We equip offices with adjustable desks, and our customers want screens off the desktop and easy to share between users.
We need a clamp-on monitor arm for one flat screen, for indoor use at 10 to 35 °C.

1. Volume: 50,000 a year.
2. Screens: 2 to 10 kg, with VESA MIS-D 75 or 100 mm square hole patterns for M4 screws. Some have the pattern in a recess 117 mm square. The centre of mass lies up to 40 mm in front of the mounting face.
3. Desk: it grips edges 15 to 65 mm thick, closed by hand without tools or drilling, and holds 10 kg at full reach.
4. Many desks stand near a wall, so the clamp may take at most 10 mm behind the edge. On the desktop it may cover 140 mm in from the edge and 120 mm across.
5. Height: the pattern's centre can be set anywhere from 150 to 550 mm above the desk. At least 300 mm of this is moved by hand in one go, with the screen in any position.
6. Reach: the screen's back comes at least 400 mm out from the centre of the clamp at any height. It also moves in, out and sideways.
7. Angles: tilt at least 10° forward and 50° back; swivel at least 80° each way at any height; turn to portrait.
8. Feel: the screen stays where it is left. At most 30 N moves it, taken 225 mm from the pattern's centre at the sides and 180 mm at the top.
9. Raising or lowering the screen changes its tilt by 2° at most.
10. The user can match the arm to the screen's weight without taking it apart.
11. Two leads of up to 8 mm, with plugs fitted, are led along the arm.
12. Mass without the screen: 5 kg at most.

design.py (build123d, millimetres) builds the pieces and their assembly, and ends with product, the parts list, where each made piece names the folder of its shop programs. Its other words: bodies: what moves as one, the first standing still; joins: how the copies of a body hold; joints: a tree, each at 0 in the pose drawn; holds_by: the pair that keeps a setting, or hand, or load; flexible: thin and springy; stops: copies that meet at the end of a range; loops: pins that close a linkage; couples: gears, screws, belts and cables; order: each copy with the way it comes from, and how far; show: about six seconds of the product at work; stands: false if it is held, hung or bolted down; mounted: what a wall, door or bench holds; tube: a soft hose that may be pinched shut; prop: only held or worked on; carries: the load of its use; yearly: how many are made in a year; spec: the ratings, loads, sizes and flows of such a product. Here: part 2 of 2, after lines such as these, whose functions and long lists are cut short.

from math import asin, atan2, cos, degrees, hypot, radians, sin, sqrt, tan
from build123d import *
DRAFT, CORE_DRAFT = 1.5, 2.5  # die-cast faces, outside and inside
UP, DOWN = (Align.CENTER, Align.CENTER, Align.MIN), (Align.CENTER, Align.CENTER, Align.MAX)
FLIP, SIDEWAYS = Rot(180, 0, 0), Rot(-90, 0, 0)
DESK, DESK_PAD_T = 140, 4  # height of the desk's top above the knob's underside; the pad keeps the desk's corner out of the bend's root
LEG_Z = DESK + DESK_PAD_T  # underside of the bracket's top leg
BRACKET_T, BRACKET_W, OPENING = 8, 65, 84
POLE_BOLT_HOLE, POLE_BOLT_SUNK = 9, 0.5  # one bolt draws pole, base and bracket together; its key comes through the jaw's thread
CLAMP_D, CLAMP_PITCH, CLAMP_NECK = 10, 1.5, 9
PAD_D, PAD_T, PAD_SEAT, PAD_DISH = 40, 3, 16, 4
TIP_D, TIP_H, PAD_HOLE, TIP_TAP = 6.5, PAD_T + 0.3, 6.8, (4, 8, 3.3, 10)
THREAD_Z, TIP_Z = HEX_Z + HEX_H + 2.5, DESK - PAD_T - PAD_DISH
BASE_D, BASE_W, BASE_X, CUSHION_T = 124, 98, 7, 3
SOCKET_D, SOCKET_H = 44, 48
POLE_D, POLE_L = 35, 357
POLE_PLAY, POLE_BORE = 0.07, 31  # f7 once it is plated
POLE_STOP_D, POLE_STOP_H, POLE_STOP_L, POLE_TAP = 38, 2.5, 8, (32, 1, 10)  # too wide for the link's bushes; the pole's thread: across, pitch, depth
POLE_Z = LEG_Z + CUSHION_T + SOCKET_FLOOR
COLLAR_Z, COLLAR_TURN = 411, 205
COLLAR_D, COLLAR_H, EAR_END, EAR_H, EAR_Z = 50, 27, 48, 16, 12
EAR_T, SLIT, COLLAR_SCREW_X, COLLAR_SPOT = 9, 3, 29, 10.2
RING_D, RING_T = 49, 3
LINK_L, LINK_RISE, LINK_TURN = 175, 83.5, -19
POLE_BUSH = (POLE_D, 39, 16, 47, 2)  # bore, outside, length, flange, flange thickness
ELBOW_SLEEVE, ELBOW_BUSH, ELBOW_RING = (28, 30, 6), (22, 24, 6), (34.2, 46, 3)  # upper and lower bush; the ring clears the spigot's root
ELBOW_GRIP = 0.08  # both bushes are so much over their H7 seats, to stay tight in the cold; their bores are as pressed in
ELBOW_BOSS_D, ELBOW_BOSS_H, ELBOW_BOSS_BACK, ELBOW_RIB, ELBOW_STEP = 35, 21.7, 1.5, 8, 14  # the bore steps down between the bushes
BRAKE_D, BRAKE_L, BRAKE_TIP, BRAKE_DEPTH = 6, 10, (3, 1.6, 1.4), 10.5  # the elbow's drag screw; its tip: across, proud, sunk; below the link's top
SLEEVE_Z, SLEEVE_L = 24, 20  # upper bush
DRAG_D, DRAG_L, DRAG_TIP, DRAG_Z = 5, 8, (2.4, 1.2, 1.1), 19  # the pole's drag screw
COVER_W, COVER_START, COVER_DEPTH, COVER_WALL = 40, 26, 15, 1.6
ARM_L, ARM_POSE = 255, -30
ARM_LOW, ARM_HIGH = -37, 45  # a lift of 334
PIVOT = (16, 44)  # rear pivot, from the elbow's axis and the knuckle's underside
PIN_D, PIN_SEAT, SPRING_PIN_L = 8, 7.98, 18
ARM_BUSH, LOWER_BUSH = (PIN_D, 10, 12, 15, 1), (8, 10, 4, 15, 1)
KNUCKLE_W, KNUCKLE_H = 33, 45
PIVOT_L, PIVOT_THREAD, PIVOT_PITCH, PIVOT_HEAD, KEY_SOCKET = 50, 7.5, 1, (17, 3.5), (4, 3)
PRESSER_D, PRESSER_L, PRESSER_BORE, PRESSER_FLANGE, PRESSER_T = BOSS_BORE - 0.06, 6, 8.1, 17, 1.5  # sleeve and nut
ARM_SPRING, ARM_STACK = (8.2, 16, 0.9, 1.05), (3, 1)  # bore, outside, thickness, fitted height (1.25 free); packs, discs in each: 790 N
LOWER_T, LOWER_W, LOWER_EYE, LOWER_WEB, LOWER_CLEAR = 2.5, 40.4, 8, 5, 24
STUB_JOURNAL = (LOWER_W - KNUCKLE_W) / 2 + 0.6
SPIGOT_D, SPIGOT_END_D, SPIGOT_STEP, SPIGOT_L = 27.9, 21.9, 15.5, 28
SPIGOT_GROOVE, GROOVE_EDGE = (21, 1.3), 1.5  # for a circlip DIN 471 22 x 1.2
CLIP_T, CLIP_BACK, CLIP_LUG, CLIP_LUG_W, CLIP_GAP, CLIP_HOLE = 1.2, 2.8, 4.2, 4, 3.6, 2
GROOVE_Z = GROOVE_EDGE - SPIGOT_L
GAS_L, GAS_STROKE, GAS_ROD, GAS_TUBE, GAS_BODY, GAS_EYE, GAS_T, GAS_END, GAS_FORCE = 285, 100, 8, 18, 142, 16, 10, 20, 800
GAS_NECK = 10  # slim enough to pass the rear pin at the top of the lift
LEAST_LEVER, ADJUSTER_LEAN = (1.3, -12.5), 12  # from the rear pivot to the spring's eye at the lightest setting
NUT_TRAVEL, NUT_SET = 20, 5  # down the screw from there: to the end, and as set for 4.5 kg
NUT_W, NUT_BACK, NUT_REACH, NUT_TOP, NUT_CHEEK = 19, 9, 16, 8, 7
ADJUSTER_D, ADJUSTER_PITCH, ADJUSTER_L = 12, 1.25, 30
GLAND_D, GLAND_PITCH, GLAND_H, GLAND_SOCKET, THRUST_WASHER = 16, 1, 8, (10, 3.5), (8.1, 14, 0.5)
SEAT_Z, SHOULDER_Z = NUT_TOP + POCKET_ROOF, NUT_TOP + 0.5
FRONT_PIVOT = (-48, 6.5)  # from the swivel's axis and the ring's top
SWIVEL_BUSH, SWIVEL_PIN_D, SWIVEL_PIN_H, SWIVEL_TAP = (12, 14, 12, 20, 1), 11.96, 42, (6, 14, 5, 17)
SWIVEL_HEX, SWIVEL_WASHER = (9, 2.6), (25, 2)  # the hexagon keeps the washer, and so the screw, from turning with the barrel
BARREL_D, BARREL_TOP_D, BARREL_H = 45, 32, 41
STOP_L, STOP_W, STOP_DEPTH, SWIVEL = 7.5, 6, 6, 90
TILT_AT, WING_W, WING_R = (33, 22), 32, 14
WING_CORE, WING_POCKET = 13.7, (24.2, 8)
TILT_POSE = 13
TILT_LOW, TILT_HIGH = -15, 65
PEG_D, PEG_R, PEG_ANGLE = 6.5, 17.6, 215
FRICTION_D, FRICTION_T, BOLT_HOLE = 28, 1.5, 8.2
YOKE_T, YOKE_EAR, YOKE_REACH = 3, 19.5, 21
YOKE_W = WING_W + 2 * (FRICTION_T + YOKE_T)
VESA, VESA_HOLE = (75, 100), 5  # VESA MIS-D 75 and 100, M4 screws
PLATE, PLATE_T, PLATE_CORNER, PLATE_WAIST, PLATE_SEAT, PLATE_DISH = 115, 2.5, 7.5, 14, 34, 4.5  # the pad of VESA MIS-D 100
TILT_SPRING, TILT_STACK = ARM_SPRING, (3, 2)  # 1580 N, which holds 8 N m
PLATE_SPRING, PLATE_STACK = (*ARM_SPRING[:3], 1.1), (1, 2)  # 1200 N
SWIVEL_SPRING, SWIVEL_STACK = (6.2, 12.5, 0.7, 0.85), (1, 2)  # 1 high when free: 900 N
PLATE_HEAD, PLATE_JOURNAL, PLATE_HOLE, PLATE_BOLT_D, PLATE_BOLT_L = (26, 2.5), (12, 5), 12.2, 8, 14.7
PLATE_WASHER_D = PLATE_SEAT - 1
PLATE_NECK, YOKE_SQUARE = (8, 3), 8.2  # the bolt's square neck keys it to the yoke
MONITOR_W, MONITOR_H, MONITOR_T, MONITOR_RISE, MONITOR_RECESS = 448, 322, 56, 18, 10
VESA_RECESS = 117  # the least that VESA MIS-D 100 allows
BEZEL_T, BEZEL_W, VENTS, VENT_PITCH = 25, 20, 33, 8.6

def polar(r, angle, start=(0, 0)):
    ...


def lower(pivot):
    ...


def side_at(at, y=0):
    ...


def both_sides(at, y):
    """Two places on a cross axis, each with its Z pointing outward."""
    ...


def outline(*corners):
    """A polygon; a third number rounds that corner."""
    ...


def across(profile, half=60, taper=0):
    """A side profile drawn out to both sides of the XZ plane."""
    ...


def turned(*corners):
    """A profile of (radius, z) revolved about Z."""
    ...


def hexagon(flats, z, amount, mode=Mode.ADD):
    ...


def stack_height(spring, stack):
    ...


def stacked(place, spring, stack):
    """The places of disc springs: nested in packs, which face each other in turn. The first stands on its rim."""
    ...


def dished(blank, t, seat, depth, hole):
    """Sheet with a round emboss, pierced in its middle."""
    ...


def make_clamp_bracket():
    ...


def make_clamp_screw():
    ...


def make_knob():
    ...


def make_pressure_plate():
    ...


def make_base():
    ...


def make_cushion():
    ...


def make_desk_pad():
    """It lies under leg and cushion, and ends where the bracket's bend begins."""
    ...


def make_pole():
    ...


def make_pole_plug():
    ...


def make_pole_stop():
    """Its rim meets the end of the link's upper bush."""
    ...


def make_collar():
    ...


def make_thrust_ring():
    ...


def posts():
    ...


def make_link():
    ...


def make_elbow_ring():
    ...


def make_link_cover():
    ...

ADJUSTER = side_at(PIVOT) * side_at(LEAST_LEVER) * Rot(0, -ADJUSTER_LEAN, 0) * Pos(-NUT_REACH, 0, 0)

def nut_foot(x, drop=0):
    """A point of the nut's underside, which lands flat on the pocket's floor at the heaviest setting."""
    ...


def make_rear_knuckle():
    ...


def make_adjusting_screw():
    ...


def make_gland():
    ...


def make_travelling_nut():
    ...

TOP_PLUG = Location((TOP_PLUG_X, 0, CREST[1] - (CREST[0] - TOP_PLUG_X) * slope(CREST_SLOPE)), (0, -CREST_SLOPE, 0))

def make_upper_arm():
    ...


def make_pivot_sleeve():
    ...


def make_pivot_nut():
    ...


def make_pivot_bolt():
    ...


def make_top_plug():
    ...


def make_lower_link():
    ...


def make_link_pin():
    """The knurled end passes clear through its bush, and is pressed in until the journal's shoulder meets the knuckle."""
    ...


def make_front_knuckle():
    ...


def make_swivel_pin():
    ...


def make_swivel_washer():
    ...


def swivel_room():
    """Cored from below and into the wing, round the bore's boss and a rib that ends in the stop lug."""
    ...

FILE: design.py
def swivel_casting():
    x, z = TILT_AT
    with BuildSketch() as wing:
        add(outline((2, 1.5), (x - 13, 1.5, 3), polar(WING_R, -65, TILT_AT), polar(WING_R, 80, TILT_AT), (2, BARREL_H - 0.5)))
        with Locations(TILT_AT):
            Circle(WING_R + 0.3)
        split(bisect_by=Plane.YZ.offset(x + WING_R - 0.3), keep=Keep.BOTTOM)  # flat for the gate
    with BuildPart() as body:
        add(turned((0, 0), (BARREL_D / 2, 0), (BARREL_TOP_D / 2, BARREL_H, 2), (0, BARREL_H)))
        add(across(wing.sketch, WING_W / 2, DRAFT))
        with Locations(*both_sides(TILT_AT, WING_W / 2)):  # cored from both sides
            add(turned((7, 0), (11, 0), (10.3, -WING_CORE, 1), (7.7, -WING_CORE, 1)), mode=Mode.SUBTRACT)
        with Locations(*both_sides(WING_POCKET, WING_W / 2)):
            add(turned((0, 0), (2.6, 0), (2, -WING_CORE, 1), (0, -WING_CORE)), mode=Mode.SUBTRACT)
        with Locations(Plane.XZ), Locations(polar(PEG_R, PEG_ANGLE, TILT_AT)):  # tilt stop
            r, end = PEG_D / 2, YOKE_W / 2
            add(turned((0, -end), (r - 0.1, -end, 0.5), (r + 0.5, 0), (r - 0.1, end, 0.5), (0, end)))
        add(swivel_room(), mode=Mode.SUBTRACT)
        with BuildSketch(), Locations((-15, 0)):  # swivel stop
            RectangleRounded(STOP_L, STOP_W, 1)
        extrude(amount=-STOP_DEPTH, taper=3)
    return body.part


def make_swivel_body():
    with BuildPart() as body:
        add(swivel_casting())
        Hole(SWIVEL_BUSH[1] / 2)
        with Locations(Plane.XZ), Locations(TILT_AT):
            Hole(BOLT_HOLE / 2)
    return body.part


def yoke_ear():
    """An ear up to its bend. The notch in its rim lets the peg run through the tilt's range."""
    shy = degrees(asin(PEG_D / 2 / PEG_R))
    ends = PEG_ANGLE - TILT_HIGH - shy, PEG_ANGLE - TILT_LOW + shy
    with BuildSketch() as notch:
        Polygon((0, 0), polar(40, ends[0]), polar(40, sum(ends) / 2), polar(40, ends[1]), align=None)
        Circle(PEG_R - PEG_D / 2 - 0.5, mode=Mode.SUBTRACT)
    with BuildSketch() as ear:
        Circle(YOKE_EAR)
        Rectangle(YOKE_EAR + 1, 2 * YOKE_EAR, align=(Align.MIN, Align.CENTER))
        with Locations((YOKE_REACH - YOKE_T, 0)):
            Rectangle(10, 50, align=(Align.MIN, Align.CENTER), mode=Mode.SUBTRACT)
        add(notch.sketch, mode=Mode.SUBTRACT)
        fillet(ear.vertices().filter_by(lambda v: v.X < -1 and abs(v.Y) > 1), 1.5)
    return ear.sketch


def yoke_square():
    with BuildSketch() as square:
        RectangleRounded(YOKE_SQUARE, YOKE_SQUARE, 0.3)
    return square.sketch


def make_yoke():
    with BuildPart() as yoke:
        with BuildSketch():
            RectangleRounded(2 * (YOKE_REACH + YOKE_T), YOKE_W, 2 * YOKE_T)
            RectangleRounded(2 * YOKE_REACH, YOKE_W - 2 * YOKE_T, YOKE_T, mode=Mode.SUBTRACT)
            split(bisect_by=Plane.YZ.offset(YOKE_REACH - YOKE_T))
        extrude(amount=YOKE_EAR, both=True)
        with BuildSketch(Plane.XZ.offset(YOKE_W / 2), Plane.XZ.offset(YOKE_T - YOKE_W / 2)):
            add(yoke_ear())
        extrude(amount=-YOKE_T)
        with Locations(Plane.XZ):
            Hole(BOLT_HOLE / 2)
        with BuildSketch(Plane.YZ.offset(YOKE_REACH)):
            add(yoke_square())
        extrude(amount=YOKE_T, mode=Mode.SUBTRACT)
    return yoke.part


def make_friction_washer():
    return make_ring(BOLT_HOLE, FRICTION_D, FRICTION_T)


def make_plate_washer():
    return make_ring(PLATE_HOLE, PLATE_WASHER_D, FRICTION_T)


def plate_outline():
    with BuildSketch() as plate:
        RectangleRounded(PLATE, PLATE, PLATE_CORNER)
        with PolarLocations(PLATE / 2 - PLATE_WAIST + 50, 4):
            Circle(50, mode=Mode.SUBTRACT)
        fillet(plate.vertices().filter_by(lambda v: 10 < min(abs(v.X), abs(v.Y)) < 40), 8)
    return plate.sketch


def make_vesa_plate():
    with BuildPart() as plate:
        add(dished(plate_outline(), PLATE_T, PLATE_SEAT, PLATE_DISH, PLATE_HOLE))
        for pitch in VESA:
            with GridLocations(pitch, pitch, 2, 2):
                Hole(VESA_HOLE / 2)
    return plate.part


def make_plate_bolt():
    """Its head is the outer friction face; springs and nut stand still behind the yoke."""
    (head_d, head_h), (d, length), (square, neck) = PLATE_HEAD, PLATE_JOURNAL, PLATE_NECK
    with BuildPart() as bolt:
        add(turned((0, head_h), (head_d / 2, head_h, 0.8), (head_d / 2, 0), (d / 2, 0), (d / 2, -length), (0, -length)))
        with Locations((0, 0, -length)):
            Box(square, square, neck, align=DOWN)
        with Locations((0, 0, -length - neck)):
            Cylinder(PLATE_BOLT_D / 2, PLATE_BOLT_L - length - neck, align=DOWN)
    return bolt.part


# Bought parts
def make_ring(bore, d, h):
    return turned((bore / 2, 0), (d / 2, 0), (d / 2, h), (bore / 2, h))


def make_bush(shaft, d, length, flange, t):
    r = shaft / 2 + 0.03
    return turned((r, t), (flange / 2, t), (flange / 2, 0), (d / 2, 0), (d / 2, t - length), (r, t - length))


def make_elbow_bush(bore, seat, length):
    return make_ring(bore, seat + ELBOW_GRIP, length)


def make_disc_spring(bore, d, t, h):
    return turned((d / 2, 0), (d / 2, t), (bore / 2, h), (bore / 2, h - t))


def make_circlip():
    """It sits on the groove's floor, and thins toward its lugs."""
    r, lug = SPIGOT_GROOVE[0] / 2, (CLIP_GAP + CLIP_LUG_W) / 2
    with BuildPart() as clip:
        with BuildSketch() as ring:
            with Locations((0, 0.2 * CLIP_BACK)):
                Circle(r + 0.8 * CLIP_BACK)
            Rectangle(CLIP_GAP + 2 * CLIP_LUG_W, 2 * r, align=(Align.CENTER, Align.MAX))
            Circle(r + CLIP_LUG, mode=Mode.INTERSECT)
            Circle(r, mode=Mode.SUBTRACT)
            Rectangle(CLIP_GAP, 2 * r, align=(Align.CENTER, Align.MAX), mode=Mode.SUBTRACT)
            fillet(ring.vertices(), 0.4)
        extrude(amount=CLIP_T)
        with Locations((0, -sqrt((r + CLIP_LUG - CLIP_HOLE) ** 2 - lug**2))), GridLocations(2 * lug, 0, 2, 1):
            Hole(CLIP_HOLE / 2)
    return clip.part


def make_dowel(d, length):
    with BuildPart() as dowel:
        Cylinder(d / 2, length, align=UP)
        chamfer(dowel.edges().filter_by(GeomType.CIRCLE), d / 10)
    return dowel.part


def make_screw(d, length, head):
    """Socket screws: ISO 4762 "cap", ISO 7380 "button", ISO 10642 "sunk"."""
    r = d / 2
    cap_r, button_r = {3: (2.75, 2.85), 4: (3.5, 3.8), 5: (4.25, 4.75), 6: (5, 5.25), 8: (6.5, 7)}[d]
    top = {"cap": [(r, 0), (cap_r, 0), (cap_r, d, d / 10), (0, d)],
           "button": [(r, 0), (button_r, 0), (button_r, 0.55 * d, 0.47 * d), (0, 0.55 * d)],
           "sunk": [(r, -0.62 * d), (1.12 * d, 0), (0, 0)]}[head]
    with BuildPart() as screw:
        add(turned((0, -length), (0.8 * r, -length), (r, 0.1 * d - length), *top))
        hexagon((0.8 if head == "cap" else 0.62) * d, top[-1][1], -0.4 * d, Mode.SUBTRACT)
    return screw.part


def make_nut(d, flats, h, collar_d, collar_h):
    with BuildPart() as nut:
        hexagon(flats, 0, h)
        Cylinder(collar_d / 2, h + collar_h, align=UP)
        Hole(d / 2)
    return nut.part


def make_drag_screw(d, length, tip):
    r, edge, (across_tip, proud, sunk) = d / 2, d / 10, tip
    with BuildPart() as screw:
        add(turned((0, proud + sunk), (across_tip / 2, proud + sunk), (across_tip / 2, proud), (r - edge, proud), (r, proud + edge), (r, length - edge), (r - edge, length), (0, length)))
        hexagon(d / 2, length, -0.6 * d, Mode.SUBTRACT)
    return screw.part


def make_drag_tip(d, proud, sunk):
    return turned((0, 0), (d / 2, 0, 0.2), (d / 2, proud + sunk), (0, proud + sunk))


def gas_eye():
    with BuildPart() as eye:
        with BuildSketch():
            Circle(GAS_EYE / 2)
            Rectangle(GAS_END - 3, GAS_NECK, align=(Align.MIN, Align.CENTER))
            Circle(PIN_D / 2 + 0.05, mode=Mode.SUBTRACT)
        extrude(amount=GAS_T / 2, both=True)
        with Locations(Plane.YZ.offset(GAS_END)):
            Cylinder(0.45 * GAS_EYE, 3, align=DOWN)
    return eye.part


def make_gas_tube():
    with BuildPart() as tube:
        with Locations(Plane.YZ.offset(GAS_END)):
            add(turned((0, 0), (GAS_TUBE / 2, 0, 1.8), (GAS_TUBE / 2, GAS_BODY, 1.8), (GAS_ROD / 2 + 0.1, GAS_BODY), (GAS_ROD / 2 + 0.1, 6), (0, 6)))
        add(gas_eye())
    return tube.part


def make_gas_rod():
    with BuildPart() as rod:
        with Locations(Plane.YZ.offset(GAS_END)):
            Cylinder(GAS_ROD / 2, GAS_L - 2 * GAS_END - 8 - GAS_STROKE, align=UP)
        add(gas_eye())
    return rod.part


def monitor_bulge(inset):
    with BuildPart() as bulge:
        for z, w, h in ((inset - MONITOR_RECESS, MONITOR_W - 80, MONITOR_H - 140), (MONITOR_T - MONITOR_RECESS - BEZEL_T, MONITOR_W - 8, MONITOR_H - 12)):
            with BuildSketch(Plane.XY.offset(z)), Locations((0, MONITOR_RISE)):
                RectangleRounded(w - 4 * inset, h - 6 * inset, 8)
        loft()
        Box(VESA_RECESS, VESA_RECESS, 2 * MONITOR_RECESS, align=DOWN, mode=Mode.SUBTRACT)
    return bulge.part


def make_monitor():
    with BuildPart() as monitor:
        with BuildSketch(Plane.XY.offset(MONITOR_T - MONITOR_RECESS)), Locations((0, MONITOR_RISE)):
            RectangleRounded(MONITOR_W, MONITOR_H, 6)
        extrude(amount=-BEZEL_T)
        fillet(monitor.edges().filter_by(Plane.XY), 3)
        add(monitor_bulge(2))
        add(make_monitor_screen(), mode=Mode.SUBTRACT)
        with GridLocations(VESA[1], VESA[1], 2, 2):
            Hole(3.5, 12)
    return monitor.part


def make_monitor_back():
    with BuildPart() as back:
        add(monitor_bulge(0))
        add(monitor_bulge(2), mode=Mode.SUBTRACT)
        with BuildSketch(), Locations((0, MONITOR_RISE)):
            for span in (MONITOR_W - 62, MONITOR_W - 28):
                with GridLocations(span, VENT_PITCH, 2, VENTS):
                    Rectangle(12, 3.5)
        extrude(amount=MONITOR_T, both=True, mode=Mode.SUBTRACT)
    return back.part


def make_monitor_screen():
    with BuildPart() as screen, Locations((0, MONITOR_RISE, MONITOR_T - MONITOR_RECESS)):
        Box(MONITOR_W - 2 * BEZEL_W, MONITOR_H - 2 * BEZEL_W - 4, 2, align=DOWN)
    return screen.part


BASE = Pos(0, 0, LEG_Z + CUSHION_T)
COLLAR = Pos(0, 0, COLLAR_Z) * Rot(0, 0, COLLAR_TURN)
LINK = Pos(0, 0, COLLAR_Z + COLLAR_H + RING_T + POLE_BUSH[4]) * Rot(0, 0, LINK_TURN)
ELBOW = LINK * Pos(LINK_L, 0, LINK_RISE + ELBOW_RING[2]) * Rot(0, 0, -LINK_TURN)
FRONT = polar(ARM_L, ARM_POSE, PIVOT)
ARM = ELBOW * side_at(PIVOT) * Rot(0, -ARM_POSE, 0)
LOWER = ELBOW * side_at(lower(PIVOT)) * Rot(0, -ARM_POSE, 0)

NUT = ELBOW * ADJUSTER * Pos(0, 0, -NUT_SET)
ANCHOR = polar(NUT_SET, ADJUSTER_LEAN - 90, (PIVOT[0] + LEAST_LEVER[0], PIVOT[1] + LEAST_LEVER[1]))
GAS_ANGLE = degrees(atan2(FRONT[1] - ANCHOR[1], FRONT[0] - ANCHOR[0]))
GAS_SPAN = hypot(FRONT[1] - ANCHOR[1], FRONT[0] - ANCHOR[0])
HEAD = ELBOW * side_at((FRONT[0] - FRONT_PIVOT[0], FRONT[1] - FRONT_PIVOT[1]))
BARREL = HEAD * Pos(0, 0, SWIVEL_BUSH[4])
YOKE = BARREL * side_at(TILT_AT) * Rot(0, -TILT_POSE, 0)
WEB = YOKE * Plane.YZ.offset(YOKE_REACH + YOKE_T).location
FACE = WEB * Pos(0, 0, FRICTION_T + PLATE_T + PLATE_DISH)
DRAG = LINK * Pos(0, (POLE_D - POLE_PLAY) / 2, DRAG_Z) * SIDEWAYS
BRAKE = LINK * Pos(LINK_L, SPIGOT_D / 2, LINK_RISE - BRAKE_DEPTH) * SIDEWAYS
PRESSER_Y = KNUCKLE_W / 2 + ARM_BUSH[4]
PIVOT_HEADS = [ARM * Pos(x, PRESSER_Y + PRESSER_L + stack_height(ARM_SPRING, ARM_STACK), 0) * SIDEWAYS for x in (0, ARM_L)]
SWIVEL_TOP = BARREL * Pos(0, 0, BARREL_H + SWIVEL_BUSH[4] + SWIVEL_WASHER[1])
TILT_HEAD, TILT_END = (YOKE * place for place in both_sides((0, 0), YOKE_W / 2))
WEB_BACK = WEB * Pos(0, 0, -YOKE_T) * FLIP

if __name__ == "__main__":
    cover_screw, monitor_screw = make_screw(3, 8, "button"), make_screw(4, 10, "button")

    friction_washer, plate_washer = make_friction_washer(), make_plate_washer()
    arm_bush, lower_bush, swivel_bush = make_bush(*ARM_BUSH), make_bush(*LOWER_BUSH), make_bush(*SWIVEL_BUSH)
    link_pin, pivot_bolt, pivot_sleeve, pivot_nut, insert = make_link_pin(), make_pivot_bolt(), make_pivot_sleeve(), make_pivot_nut(), make_ring(4, 7, 12)
    arm_spring, swivel_spring, tilt_spring, plate_spring = (make_disc_spring(*sizes) for sizes in (ARM_SPRING, SWIVEL_SPRING, TILT_SPRING, PLATE_SPRING))
    uppers, lowers = (PIVOT, FRONT), (lower(PIVOT), lower(FRONT))
    assembly = Compound(children=[
        Pos(0, 0, LEG_Z) * make_clamp_bracket(),  # Clamp bracket-1
        Pos(0, 0, 0) * make_clamp_screw(),  # Clamp screw-1
        Pos(0, 0, 0) * make_knob(),  # Knob-1
        Pos(0, 0, DESK) * FLIP * make_pressure_plate(),  # Pressure plate-1
        Pos(0, 0, TIP_Z + TIP_H) * make_screw(4, 6, "button"),  # Pad screw-1
        BASE * make_base(),  # Base-1
        Pos(0, 0, LEG_Z) * make_cushion(),  # Cushion-1
        Pos(0, 0, DESK) * make_desk_pad(),  # Desk pad-1
        Pos(0, 0, LEG_Z + POLE_BOLT_SUNK) * FLIP * make_screw(8, 25, "sunk"),  # Pole bolt-1
        Pos(0, 0, POLE_Z) * make_pole(),  # Pole-1
        Pos(0, 0, POLE_Z) * make_pole_plug(),  # Pole plug-1
        Pos(0, 0, POLE_Z + POLE_L) * make_pole_stop(),  # Pole stop-1
        COLLAR * make_collar(),  # Collar-1
        COLLAR * both_sides((COLLAR_SCREW_X, EAR_Z), COLLAR_SPOT)[0] * make_screw(5, 20, "cap"),  # Collar screw-1
        COLLAR * Pos(0, 0, COLLAR_H) * make_thrust_ring(),  # Thrust ring-1
        LINK * make_link(),  # Link-1
        LINK * make_link_cover(),  # Link cover-1
        *[LINK * Pos(at) * Pos(0, 0, -COVER_WALL) * FLIP * cover_screw for at in posts()],  # Cover screw
        LINK * FLIP * make_bush(*POLE_BUSH),  # Pole bush-1
        LINK * Pos(0, 0, SLEEVE_Z) * make_ring(POLE_D + 0.06, POLE_BUSH[1], SLEEVE_L),  # Pole sleeve-1
        DRAG * make_drag_screw(DRAG_D, DRAG_L, DRAG_TIP),  # Drag screw-1
        DRAG * make_drag_tip(*DRAG_TIP),  # Drag tip-1
        LINK * Pos(LINK_L, 0, LINK_RISE - ELBOW_SLEEVE[2]) * make_elbow_bush(*ELBOW_SLEEVE),  # Elbow sleeve-1
        LINK * Pos(LINK_L, 0, LINK_RISE - ELBOW_BOSS_H) * make_elbow_bush(*ELBOW_BUSH),  # Elbow bush-1
        LINK * Pos(LINK_L, 0, LINK_RISE) * make_elbow_ring(),  # Elbow ring-1
        BRAKE * make_drag_screw(BRAKE_D, BRAKE_L, BRAKE_TIP),  # Elbow screw-1
        BRAKE * make_drag_tip(*BRAKE_TIP),  # Elbow tip-1
        ELBOW * make_rear_knuckle(),  # Rear knuckle-1
        ELBOW * Pos(0, 0, GROOVE_Z) * make_circlip(),  # Elbow circlip-1
        ELBOW * ADJUSTER * Pos(0, 0, SHOULDER_Z) * make_ring(*THRUST_WASHER),  # Thrust washer-1
        ELBOW * ADJUSTER * make_adjusting_screw(),  # Adjusting screw-1
        ELBOW * ADJUSTER * Pos(0, 0, SHOULDER_Z + THRUST_WASHER[2]) * make_gland(),  # Gland-1
        NUT * make_travelling_nut(),  # Travelling nut-1
        ELBOW * side_at(ANCHOR, -SPRING_PIN_L / 2) * SIDEWAYS * make_dowel(PIN_D, SPRING_PIN_L),  # Spring pin-1
        ELBOW * side_at(ANCHOR) * Rot(0, -GAS_ANGLE, 0) * SIDEWAYS * make_gas_rod(),  # Gas spring rod-1
        ELBOW * side_at(FRONT) * Rot(0, 180 - GAS_ANGLE, 0) * SIDEWAYS * make_gas_tube(),  # Gas spring tube-1
        ARM * make_upper_arm(),  # Upper arm-1
        ARM * TOP_PLUG * make_top_plug(),  # Top plug-1
        *[place * pivot_bolt for place in PIVOT_HEADS],  # Pivot bolt
        *[ARM * both_sides((x, 0), PRESSER_Y)[0] * pivot_nut for x in (0, ARM_L)],  # Pivot nut
        *[ARM * both_sides((x, 0), PRESSER_Y)[1] * pivot_sleeve for x in (0, ARM_L)],  # Pivot sleeve
        *[ELBOW * place * arm_bush for at in uppers for place in both_sides(at, KNUCKLE_W / 2)],  # Arm bush
        *[place * arm_spring for head in PIVOT_HEADS for place in stacked(head * FLIP, ARM_SPRING, ARM_STACK)],  # Arm disc spring
        LOWER * make_lower_link(),  # Lower link-1
        *[ELBOW * place * FLIP * lower_bush for at in lowers for place in both_sides(at, LOWER_W / 2 - LOWER_T)],  # Link bush
        *[ELBOW * place * link_pin for at in lowers for place in both_sides(at, KNUCKLE_W / 2 + STUB_JOURNAL)],  # Link pin
        HEAD * make_front_knuckle(),  # Front knuckle-1
        HEAD * make_swivel_pin(),  # Swivel pin-1
        BARREL * make_swivel_body(),  # Swivel body-1
        *[BARREL * place * swivel_bush for place in (FLIP, Pos(0, 0, BARREL_H))],  # Swivel bush
        SWIVEL_TOP * Pos(0, 0, -SWIVEL_WASHER[1]) * make_swivel_washer(),  # Swivel washer-1
        *[place * swivel_spring for place in stacked(SWIVEL_TOP, SWIVEL_SPRING, SWIVEL_STACK)],  # Swivel disc spring
        SWIVEL_TOP * Pos(0, 0, stack_height(SWIVEL_SPRING, SWIVEL_STACK)) * make_screw(6, 12, "cap"),  # Swivel screw-1
        YOKE * make_yoke(),  # Yoke-1
        *[YOKE * place * friction_washer for place in both_sides((0, 0), WING_W / 2)],  # Friction washer
        TILT_HEAD * make_screw(8, 60, "cap"),  # Tilt bolt-1
        *[place * tilt_spring for place in stacked(TILT_END, TILT_SPRING, TILT_STACK)],  # Tilt disc spring
        TILT_END * Pos(0, 0, stack_height(TILT_SPRING, TILT_STACK)) * make_nut(8, 13, 6.8, 12, 2.4),  # Tilt nut-1
        *[WEB * Pos(0, 0, z) * plate_washer for z in (0, FRICTION_T + PLATE_T)],  # Plate washer
        FACE * FLIP * make_vesa_plate(),  # VESA plate-1
        *[place * plate_spring for place in stacked(WEB_BACK, PLATE_SPRING, PLATE_STACK)],  # Plate disc spring
        WEB * Pos(0, 0, 2 * FRICTION_T + PLATE_T) * make_plate_bolt(),  # Plate bolt-1
        WEB_BACK * Pos(0, 0, stack_height(PLATE_SPRING, PLATE_STACK)) * make_nut(PLATE_BOLT_D, 13, 4, 12, 0),  # Plate nut-1
        *[FACE * Pos(0, 0, -PLATE_T) * place * FLIP * monitor_screw for place in GridLocations(VESA[1], VESA[1], 2, 2)],  # Monitor screw
        FACE * make_monitor(),  # Monitor-1
        *[FACE * place * insert for place in GridLocations(VESA[1], VESA[1], 2, 2)],  # Monitor insert
        FACE * make_monitor_back(),  # Monitor back-1
        FACE * make_monitor_screen(),  # Monitor screen-1
    ])


def point(place):
    return [round(v, 3) for v in place.position]


def way(place, direction):
    return [round(v, 4) for v in (place * Pos(direction)).position - place.position]


def copies(name, *numbers):
    return [f"{name}-{n}" for n in numbers]


def thread(male, d, pitch, start, end):
    return {"male": male, "d": d, "pitch": pitch, "from": start, "to": end}


def made(folder, material, finish, *threads):
    return {"folder": folder, "material": material, "finish": finish, **({"threads": list(threads)} if threads else {})}


def plastic_bush(shaft, d, length, flange=0, t=0):
    name = f"flanged plain bush {shaft} x {d} x {length}, flange {flange}" if flange else f"plain bush {shaft} x {d} x {length}"
    return {"bought": name + ", plastic", "material": "filled pa6 with solid lubricant", "finish": "dark grey plastic"}


def composite_bush(kind, shaft, d, length, flange=0, t=0):
    return {"bought": f"{kind} composite bush {shaft} x {d} x {length}" + (f", flange {flange}" if flange else ""),
            "material": "mild steel strip with sintered bronze and PTFE lining", "finish": "tin-plated steel"}


def shim(bore, d, t):
    return {"bought": f"shim ring {round(bore)} x {d} x {t}, steel, DIN 988", "material": "spring steel", "finish": "steel"}


def bought_spring(bore, d, t, h, newtons):
    return {"bought": f"disc spring DIN 2093 A, {d} x {bore} x {t}, {newtons} N", "material": "spring steel 51CrV4", "finish": "blackened steel"}


def nylon_tipped(d, length):
    return f"set screw with nylon tip M{d} x {length}, socket {d / 2:g}"


def hinge(name, on, moves, place, axis, **more):
    return {"name": name, "type": "hinge", "on": on, "moves": moves, "at": point(place), "axis": axis, **more}


def put(names, origin, travel, **more):
    return {"put": [names] if isinstance(names, str) else names, "from": origin, "travel": travel, **more}


def put_each(names, origin, travel):
    return [put(name, origin, travel) for name in names]


ALLOY, STEEL, STRIP, WIRE, BOLT = "aluminium A380", "mild steel S235", "structural steel S355", "cold-heading steel C10C", "bolt steel 23MnB4"
SILVER, BLACK = "#b9bab6 paint", "#232326 paint"
GAS_SPRING = f"gas spring {GAS_ROD}/{GAS_TUBE} to order, stroke {GAS_STROKE}, length {GAS_L}, {GAS_FORCE} N, eyes with a {GAS_NECK} mm neck"
DRAG_SCREW, BRAKE_SCREW, MONITOR = nylon_tipped(DRAG_D, DRAG_L), nylon_tipped(BRAKE_D, BRAKE_L), "LCD monitor 19 inch, VESA 100"
ABOVE, BELOW, NEAR, FAR, AHEAD = [0, 0, 1], [0, 0, -1], [0, -1, 0], [0, 1, 0], [1, 0, 0]
OUT, BACK, SCREW_UP = way(FACE, (0, 0, 1)), way(FACE, (0, 0, -1)), way(NUT, (0, 0, 1))
CLAMP_TURNS = (OPENING - DESK_PAD_T - PAD_T - PAD_DISH) / CLAMP_PITCH
HEIGHT = [LEG_Z + CUSHION_T + SOCKET_H - COLLAR_Z, POLE_Z + POLE_L - LINK.position.Z - SLEEVE_Z - SLEEVE_L]
LIFT = [ARM_LOW - ARM_POSE, ARM_HIGH - ARM_POSE]
TILT = [TILT_LOW - TILT_POSE, TILT_HIGH - TILT_POSE]
LEVER = [NUT_SET - NUT_TRAVEL, NUT_SET]
SETTING = [end * 360 / ADJUSTER_PITCH for end in LEVER]
ARM_DISCS, TILT_DISCS = (copies(name, *range(1, 7)) for name in ("Arm disc spring", "Tilt disc spring"))
SWIVEL_DISCS, PLATE_DISCS = (copies(name, 1, 2) for name in ("Swivel disc spring", "Plate disc spring"))

product = {
    "name": "Desk-clamp monitor arm with gas spring",
    "yearly": 50000,
    "pieces": {
        "Clamp bracket": made("clamp_bracket", STRIP, BLACK, thread(False, CLAMP_D, CLAMP_PITCH, [0, 0, -OPENING - BRACKET_T], [0, 0, -OPENING])),
        "Clamp screw": made("clamp_screw", WIRE, "zinc steel", thread(True, CLAMP_D, CLAMP_PITCH, [0, 0, THREAD_Z], [0, 0, TIP_Z]), thread(False, 4, 0.7, [0, 0, TIP_Z + TIP_H], [0, 0, TIP_Z + TIP_H - TIP_TAP[1]])),
        "Knob": made("knob", "PA6-GF30", "black plastic"),
        "Pressure plate": made("pressure_plate", STRIP, "zinc steel"),
        "Base": made("base", ALLOY, SILVER),
        "Cushion": made("cushion", "rubber EPDM", "light grey rubber"),
        "Desk pad": made("desk_pad", "rubber EPDM", "light grey rubber"),
        "Pole": made("pole", STEEL, "chrome", thread(False, *POLE_TAP[:2], [0, 0, POLE_L], [0, 0, POLE_L - POLE_TAP[2]])),
        "Pole plug": made("pole_plug", WIRE, "chrome"),
        "Pole stop": made("pole_stop", "PA6-GF30", "black plastic", thread(True, *POLE_TAP[:2], [0, 0, 0], [0, 0, -POLE_STOP_L])),  # with a locking patch
        "Collar": made("collar", ALLOY, BLACK),
        "Thrust ring": made("thrust_ring", "acetal (POM)", "dark grey plastic"),
        "Link": made("link", ALLOY, SILVER),
        "Link cover": made("link_cover", "ABS", "#b9bab6 plastic"),
        "Rear knuckle": made("rear_knuckle", ALLOY, BLACK, thread(False, GLAND_D, GLAND_PITCH, point(ADJUSTER * Pos(0, 0, SEAT_Z)), point(ADJUSTER * Pos(0, 0, NUT_TOP)))),
        "Elbow ring": made("elbow_ring", "acetal (POM)", "black plastic"),
        "Adjusting screw": made("adjusting_screw", BOLT, "zinc steel", thread(True, ADJUSTER_D, ADJUSTER_PITCH, [0, 0, SHOULDER_Z], [0, 0, SHOULDER_Z - ADJUSTER_L])),
        "Gland": made("gland", "brass C260", "brass", thread(True, GLAND_D, GLAND_PITCH, [0, 0, 0], [0, 0, GLAND_H])),  # with a locking patch
        "Travelling nut": made("travelling_nut", "sintered steel", "blackened steel", thread(False, ADJUSTER_D, ADJUSTER_PITCH, [0, 0, NUT_TOP], [0, 0, nut_foot(0)[1]])),
        "Upper arm": made("upper_arm", ALLOY, SILVER),
        "Pivot bolt": made("pivot_bolt", BOLT, "blackened steel", thread(True, PIN_D, PIVOT_PITCH, [0, 0, -PIVOT_L], [0, 0, PIVOT_THREAD - PIVOT_L])),  # with a locking patch
        "Pivot nut": made("pivot_nut", "sintered steel", "blackened steel", thread(False, PIN_D, PIVOT_PITCH, [0, 0, 0], [0, 0, PRESSER_L])),
        "Pivot sleeve": made("pivot_sleeve", "sintered steel", "blackened steel"),
        "Top plug": made("top_plug", "TPE", "black plastic"),
        "Lower link": made("lower_link", STRIP, BLACK),
        "Link pin": made("link_pin", WIRE, "blackened steel"),
        "Front knuckle": made("front_knuckle", ALLOY, BLACK),
        "Swivel pin": made("swivel_pin", WIRE, "zinc steel"),
        "Swivel body": made("swivel_body", ALLOY, SILVER),
        "Swivel washer": made("swivel_washer", STRIP, "blackened steel"),
        "Yoke": made("yoke", STRIP, BLACK),
        "Friction washer": made("friction_washer", "PA6", "black plastic"),
        "Plate washer": made("plate_washer", "PA6", "black plastic"),
        "VESA plate": made("vesa_plate", STRIP, BLACK),
        "Plate bolt": made("plate_bolt", WIRE, "zinc steel"),
        "Pad screw": {"bought": "ISO7380 M4x6"},  # with a locking patch
        "Pole bolt": {"bought": "ISO10642 M8x25"},  # with a locking patch
        "Collar screw": {"bought": "ISO4762 M5x20"},
        "Cover screw": {"bought": "ISO7380 M3x8", "finish": "zinc steel"},
        "Pole bush": composite_bush("flanged", *POLE_BUSH),
        "Pole sleeve": composite_bush("wrapped", POLE_D, POLE_BUSH[1], SLEEVE_L),  # ISO 3547
        "Drag screw": {"bought": DRAG_SCREW, "material": "steel C45", "finish": "blackened steel", "threads": [thread(True, DRAG_D, 0.8, [0, 0, DRAG_TIP[1]], [0, 0, DRAG_L])]},  # with a locking patch
        "Drag tip": {"bought": DRAG_SCREW, "material": "PA6", "finish": "white plastic"},
        "Elbow sleeve": plastic_bush(*ELBOW_SLEEVE),
        "Elbow bush": plastic_bush(*ELBOW_BUSH),
        "Elbow circlip": {"bought": "shaft circlip DIN 471 22 x 1.2, groove 21 x 1.3", "material": "spring steel", "finish": "blackened spring steel", "grams": 1.5},
        "Elbow screw": {"bought": BRAKE_SCREW, "material": "steel C45", "finish": "blackened steel", "threads": [thread(True, BRAKE_D, 1, [0, 0, BRAKE_TIP[1]], [0, 0, BRAKE_L])]},  # with a locking patch
        "Elbow tip": {"bought": BRAKE_SCREW, "material": "PA6", "finish": "white plastic"},
        "Thrust washer": shim(*THRUST_WASHER),
        "Spring pin": {"bought": f"hardened dowel pin {PIN_D} m6 x {SPRING_PIN_L}, steel, ISO 8734", "material": "hardened steel, 60 HRC", "finish": "ground steel"},
        "Gas spring rod": {"bought": GAS_SPRING, "material": "steel C45", "finish": "chrome", "grams": 76},
        "Gas spring tube": {"bought": GAS_SPRING, "material": STEEL, "finish": "black paint", "grams": 108},
        "Arm bush": plastic_bush(*ARM_BUSH),
        "Arm disc spring": bought_spring(*ARM_SPRING, 1010),
        "Swivel disc spring": {**bought_spring(*SWIVEL_SPRING, 660), "flexible": True},

        "Plate disc spring": bought_spring(*PLATE_SPRING, 1010),
        "Plate nut": {"bought": "ISO4035 M8"},  # sets the drag; thread locker keeps it
        "Link bush": plastic_bush(*LOWER_BUSH),
        "Swivel bush": plastic_bush(*SWIVEL_BUSH),
        "Swivel screw": {"bought": "ISO4762 M6x12", "finish": "blackened steel"},  # sets the drag; a locking patch keeps it
        "Tilt bolt": {"bought": "ISO4762 M8x60", "finish": "blackened steel"},
        "Tilt disc spring": bought_spring(*TILT_SPRING, 1010),
        "Tilt nut": {"bought": "ISO7040 M8"},
        "Monitor screw": {"bought": "ISO7380 M4x10"},
        "Monitor": {"bought": MONITOR, "prop": True, "material": "ABS", "finish": "black plastic", "grams": 4100},
        "Monitor insert": {"bought": MONITOR, "material": "brass C360", "finish": "brass", "threads": [thread(False, 4, 0.7, [0, 0, 0], [0, 0, 12])]},
        "Monitor back": {"bought": MONITOR, "prop": True, "material": "ABS", "finish": "#555555 plastic", "grams": 300},
        "Monitor screen": {"bought": MONITOR, "prop": True, "material": "acrylic", "finish": "#94bee6 plastic", "grams": 100},
    },

    "bodies": {
        "stand": ["Clamp bracket-1"],
        "clamp screw": ["Clamp screw-1", "Knob-1", "Pad screw-1"],
        "pressure plate": ["Pressure plate-1"],
        "collar": ["Collar-1", "Collar screw-1", "Thrust ring-1"],
        "link": ["Link-1", "Link cover-1", *copies("Cover screw", 1, 2), "Pole bush-1", "Pole sleeve-1", "Drag screw-1", "Drag tip-1", "Elbow sleeve-1", "Elbow bush-1", "Elbow ring-1", "Elbow screw-1", "Elbow tip-1"],
        "rear knuckle": ["Rear knuckle-1", "Elbow circlip-1", "Gland-1", "Thrust washer-1", *copies("Arm bush", 1, 2), *copies("Link pin", 1, 2)],
        "adjuster": ["Adjusting screw-1"],
        "nut": ["Travelling nut-1", "Spring pin-1"],
        "rod": ["Gas spring rod-1"],
        "tube": ["Gas spring tube-1"],
        "arm": ["Upper arm-1", "Top plug-1", *copies("Pivot bolt", 1, 2), *copies("Pivot nut", 1, 2), *copies("Pivot sleeve", 1, 2), *ARM_DISCS],
        "lower link": ["Lower link-1", *copies("Link bush", 1, 2, 3, 4)],
        "front knuckle": ["Front knuckle-1", "Swivel pin-1", "Swivel washer-1", *SWIVEL_DISCS, "Swivel screw-1", *copies("Arm bush", 3, 4), *copies("Link pin", 3, 4)],
        "swivel": ["Swivel body-1", *copies("Swivel bush", 1, 2)],
        "yoke": ["Yoke-1", "Tilt bolt-1", *TILT_DISCS, "Tilt nut-1", "Plate bolt-1", *PLATE_DISCS, "Plate nut-1", *copies("Plate washer", 1, 2), *copies("Friction washer", 1, 2)],
        "screen": ["VESA plate-1", "Monitor-1", "Monitor back-1", "Monitor screen-1", *copies("Monitor insert", 1, 2, 3, 4), *copies("Monitor screw", 1, 2, 3, 4)],
    },
    "joins": [
        ["Pole plug-1", "Pole-1", "weld"],  # in the plug's bevel, dressed flush
        ["Knob-1", "Clamp screw-1", "overmould"],
        ["Cushion-1", "Base-1", "glue"],
        ["Desk pad-1", "Clamp bracket-1", "glue"],
        *[[name, "Link-1", "press"] for name in ("Pole bush-1", "Pole sleeve-1", "Elbow sleeve-1", "Elbow bush-1")],
        *[[name, "Rear knuckle-1", "press"] for name in copies("Arm bush", 1, 2) + copies("Link pin", 1, 2)],
        *[[name, "Front knuckle-1", "press"] for name in copies("Arm bush", 3, 4) + copies("Link pin", 3, 4) + ["Swivel pin-1"]],
        ["Top plug-1", "Upper arm-1", "snap"],
        ["Elbow circlip-1", "Rear knuckle-1", "snap"],
        *[[name, "Lower link-1", "press"] for name in copies("Link bush", 1, 2, 3, 4)],
        *[[name, "Swivel body-1", "press"] for name in copies("Swivel bush", 1, 2)],
        ["Spring pin-1", "Travelling nut-1", "press"],
    ],
    "joints": [
        {"name": "clamp", "type": "screw", "on": "stand", "moves": "clamp screw", "at": [0, 0, LEG_Z - OPENING], "axis": ABOVE, "pitch": CLAMP_PITCH, "range": [-360 * CLAMP_TURNS, 0]},
        hinge("pad", "clamp screw", "pressure plate", Pos(0, 0, TIP_Z + PAD_T / 2), ABOVE),
        # Collar screw and drag screw are slackened for this
        {"name": "height", "type": "slide", "on": "stand", "moves": "collar", "at": point(COLLAR), "axis": ABOVE, "range": HEIGHT, "holds_by": ["Collar-1", "Pole-1"]},
        hinge("swing", "collar", "link", LINK, ABOVE, holds_by=["Drag tip-1", "Pole-1"]),
        # Bent more than 120 degrees, only a raised arm passes over the link
        hinge("elbow", "link", "rear knuckle", ELBOW, ABOVE, after={"lift": 45}, holds_by=["Elbow tip-1", "Rear knuckle-1"]),
        # The gas spring carries the weight; the two pinched pivots and the bushes hold only what it leaves over
        hinge("lift", "rear knuckle", "arm", ARM, NEAR, range=LIFT, holds_by=["Pivot sleeve-1", "Arm bush-2"]),
        hinge("level", "arm", "front knuckle", ELBOW * side_at(FRONT), NEAR, holds_by=["Pivot sleeve-2", "Arm bush-4"]),
        hinge("follow", "rear knuckle", "lower link", LOWER, NEAR),
        hinge("setting", "rear knuckle", "adjuster", ELBOW * ADJUSTER * Pos(0, 0, SEAT_Z), way(NUT, (0, 0, -1)), range=SETTING),
        {"name": "lever", "type": "slide", "on": "rear knuckle", "moves": "nut", "at": point(NUT), "axis": SCREW_UP, "range": LEVER},
        hinge("eye", "nut", "rod", ELBOW * side_at(ANCHOR), NEAR),
        {"name": "stroke", "type": "slide", "on": "rod", "moves": "tube", "at": point(ELBOW * side_at(polar(GAS_SPAN - GAS_END - GAS_BODY, GAS_ANGLE, ANCHOR))),
         "axis": way(Rot(0, -GAS_ANGLE, 0), (1, 0, 0)), "range": [GAS_L - GAS_STROKE - GAS_SPAN, GAS_L - GAS_SPAN]},
        hinge("swivel", "front knuckle", "swivel", BARREL, ABOVE, range=[-SWIVEL, SWIVEL], holds_by=["Swivel washer-1", "Swivel bush-2"]),
        hinge("tilt", "swivel", "yoke", YOKE, NEAR, range=TILT, holds_by=["Friction washer-1", "Swivel body-1"]),
        hinge("rotate", "yoke", "screen", WEB, OUT, holds_by=["Plate washer-1", "VESA plate-1"]),
    ],
    "loops": [
        {"between": ["lower link", "front knuckle"], "at": point(ELBOW * side_at(lower(FRONT))), "axis": NEAR},
        {"between": ["tube", "arm"], "at": point(ELBOW * side_at(FRONT)), "axis": NEAR},
    ],
    "couples": [{"follows": "lever", "drive": "setting", "ratio": ADJUSTER_PITCH / 360, "between": ["Travelling nut-1", "Adjusting screw-1"]}],
    "stops": [
        {"joint": "clamp", "at": 0, "between": ["Pressure plate-1", "Desk pad-1"]},  # with no desk between them
        {"joint": "clamp", "at": -360 * CLAMP_TURNS, "between": ["Pressure plate-1", "Clamp bracket-1"]},
        {"joint": "height", "at": HEIGHT[0], "between": ["Collar-1", "Base-1"]},
        {"joint": "height", "at": HEIGHT[1], "between": ["Pole sleeve-1", "Pole stop-1"]},
        {"joint": "lift", "at": LIFT[0], "between": ["Upper arm-1", "Rear knuckle-1"]},
        {"joint": "lift", "at": LIFT[1], "between": ["Upper arm-1", "Front knuckle-1"]},
        {"joint": "lever", "at": LEVER[0], "between": ["Travelling nut-1", "Rear knuckle-1"]},
        {"joint": "lever", "at": LEVER[1], "between": ["Travelling nut-1", "Rear knuckle-1"]},
        *[{"joint": "swivel", "at": end, "between": ["Swivel body-1", "Front knuckle-1"]} for end in (-SWIVEL, SWIVEL)],
        *[{"joint": "tilt", "at": end, "between": ["Yoke-1", "Swivel body-1"]} for end in TILT],
    ],
    "order": [
        {"put": ["Clamp bracket-1"]},
        {"group": "post", "steps": [
            {"put": ["Pole-1"]}, put("Pole plug-1", BELOW, 20),
            put("Base-1", BELOW, 50), put("Cushion-1", BELOW, 10)]},
        put("@post", ABOVE, 20),
        put("Pole bolt-1", BELOW, 30),
        put("Desk pad-1", AHEAD, 130),
        {"group": "pad", "steps": [{"put": ["Pressure plate-1"]}, put("Pad screw-1", ABOVE, 15)]},
        put("@pad", AHEAD, 70),  # it is screwed to the tip while the clamp is still wide open
        {"group": "spindle", "steps": [{"put": ["Clamp screw-1"]}, put("Knob-1", BELOW, 30)]},  # moulded in place
        put("@spindle", BELOW, 100),
        put("Collar-1", ABOVE, 120),
        put("Collar screw-1", way(COLLAR, (0, -1, 0)), 30),
        put("Thrust ring-1", ABOVE, 100),
        {"group": "lift arm", "steps": [
            {"put": ["Rear knuckle-1"]},
            {"group": "strut", "steps": [{"put": ["Gas spring rod-1", "Gas spring tube-1"]}, put("Travelling nut-1", [-1, 0, 0], 30), put("Spring pin-1", FAR, 25)]},
            put("@strut", AHEAD, 50),
            put("Adjusting screw-1", SCREW_UP, 55),
            put("Thrust washer-1", SCREW_UP, 20),
            put("Gland-1", SCREW_UP, 20),
            put("Arm bush-1", NEAR, 15), put("Arm bush-2", FAR, 15),
            {"group": "head", "steps": [{"put": ["Front knuckle-1"]}, put("Swivel pin-1", ABOVE, 25), put("Arm bush-3", NEAR, 15), put("Arm bush-4", FAR, 15)]},
            put("@head", AHEAD, 40),  # until the front bolt is in, a fixture holds the gas spring pushed in
            {"group": "lower", "steps": [{"put": ["Lower link-1"]}, put(copies("Link bush", 1, 3), FAR, 6), put(copies("Link bush", 2, 4), NEAR, 6)]},
            put("@lower", way(ARM, (0, 0, -1)), 80),
            put(copies("Link pin", 1, 3), NEAR, 15), put(copies("Link pin", 2, 4), FAR, 15),
            {"group": "shell", "steps": [{"put": ["Upper arm-1"]}, put(copies("Pivot nut", 1, 2), FAR, 7), put(copies("Pivot sleeve", 1, 2), NEAR, 7)]},
            put("@shell", ABOVE, 110),
            *[{"group": f"pivot {n}", "steps": [{"put": [f"Pivot bolt-{n}"]}, *put_each(ARM_DISCS[3 * n - 3:3 * n], NEAR, 55)]} for n in (1, 2)],
            *put_each(["@pivot 1", "@pivot 2"], FAR, 55),
            put("Top plug-1", way(ARM * TOP_PLUG, (0, 0, 1)), 10),
            {"group": "tilt head", "steps": [
                {"put": ["Yoke-1"]}, *put_each(["Plate washer-1", "VESA plate-1", "Plate washer-2", "Plate bolt-1"], OUT, 20), *put_each([*PLATE_DISCS, "Plate nut-1"], BACK, 15),
                {"group": "barrel", "steps": [{"put": ["Swivel body-1"]}, put("Swivel bush-1", BELOW, 20), put("Swivel bush-2", ABOVE, 20)]},
                put("@barrel", way(YOKE, (-cos(radians(10)), 0, -sin(radians(10)))), 50),
                put(copies("Friction washer", 1, 2), way(YOKE, (0, 0, 1)), 45),
                put("Tilt bolt-1", NEAR, 65), *put_each([*TILT_DISCS, "Tilt nut-1"], FAR, 25)]},
            put("@tilt head", ABOVE, 70),
            *put_each(["Swivel washer-1", *SWIVEL_DISCS, "Swivel screw-1"], ABOVE, 20)]},
        {"group": "extension", "steps": [
            {"put": ["Link-1"]}, put("Pole bush-1", BELOW, 20), put("Pole sleeve-1", ABOVE, 30),
            put("Elbow sleeve-1", ABOVE, 15), put("Elbow bush-1", BELOW, 15), put("Elbow ring-1", ABOVE, 10),
            put("@lift arm", ABOVE, 40), put("Elbow circlip-1", BELOW, 15), put(["Elbow screw-1", "Elbow tip-1"], way(LINK, (0, 1, 0)), 20),
            put("Link cover-1", BELOW, 40), put(copies("Cover screw", 1, 2), BELOW, 20)]},
        put("@extension", ABOVE, 100),
        put("Pole stop-1", ABOVE, 20),
        put(["Drag screw-1", "Drag tip-1"], way(LINK, (0, 1, 0)), 15),
        put(["Monitor-1", "Monitor back-1", "Monitor screen-1", *copies("Monitor insert", 1, 2, 3, 4)], OUT, 30),
        put(copies("Monitor screw", 1, 2, 3, 4), BACK, 25),
    ],
    "show": [
        {"move": {"lift": 70}, "seconds": 1.5},
        {"move": {"swing": -25, "elbow": 50, "swivel": -45, "tilt": -13}, "seconds": 1.5},
        {"move": {"lift": 30, "rotate": 90}, "seconds": 1.3},
        {"move": {"swing": 0, "elbow": 0, "swivel": 0, "tilt": 0, "rotate": 0, "lift": 0}, "seconds": 1.7},
    ],
    "carries": [{"on": ["VESA plate-1"], "newtons": 100}],
    "stands": False,
    "mounted": ["Clamp bracket-1"],  # the desk is gripped between the pad under the top leg and the pressure plate, and the base leans on it through cushion and pad
    "spec": {"mates": [["VESA plate-1", "VESA 75"], ["VESA plate-1", "VESA 100"]],
             "work": [{"drive": "clamp", "by": "hand", "out": "clamp", "travel": CLAMP_TURNS * CLAMP_PITCH, "newtons": 2500}],
             "loads": [{"joint": "clamp", "newton_metres": 5}, {"joint": "lift", "newtons": 100}, {"joint": "tilt", "newton_metres": 23}, {"joint": "swivel", "newton_metres": 15}]},
}
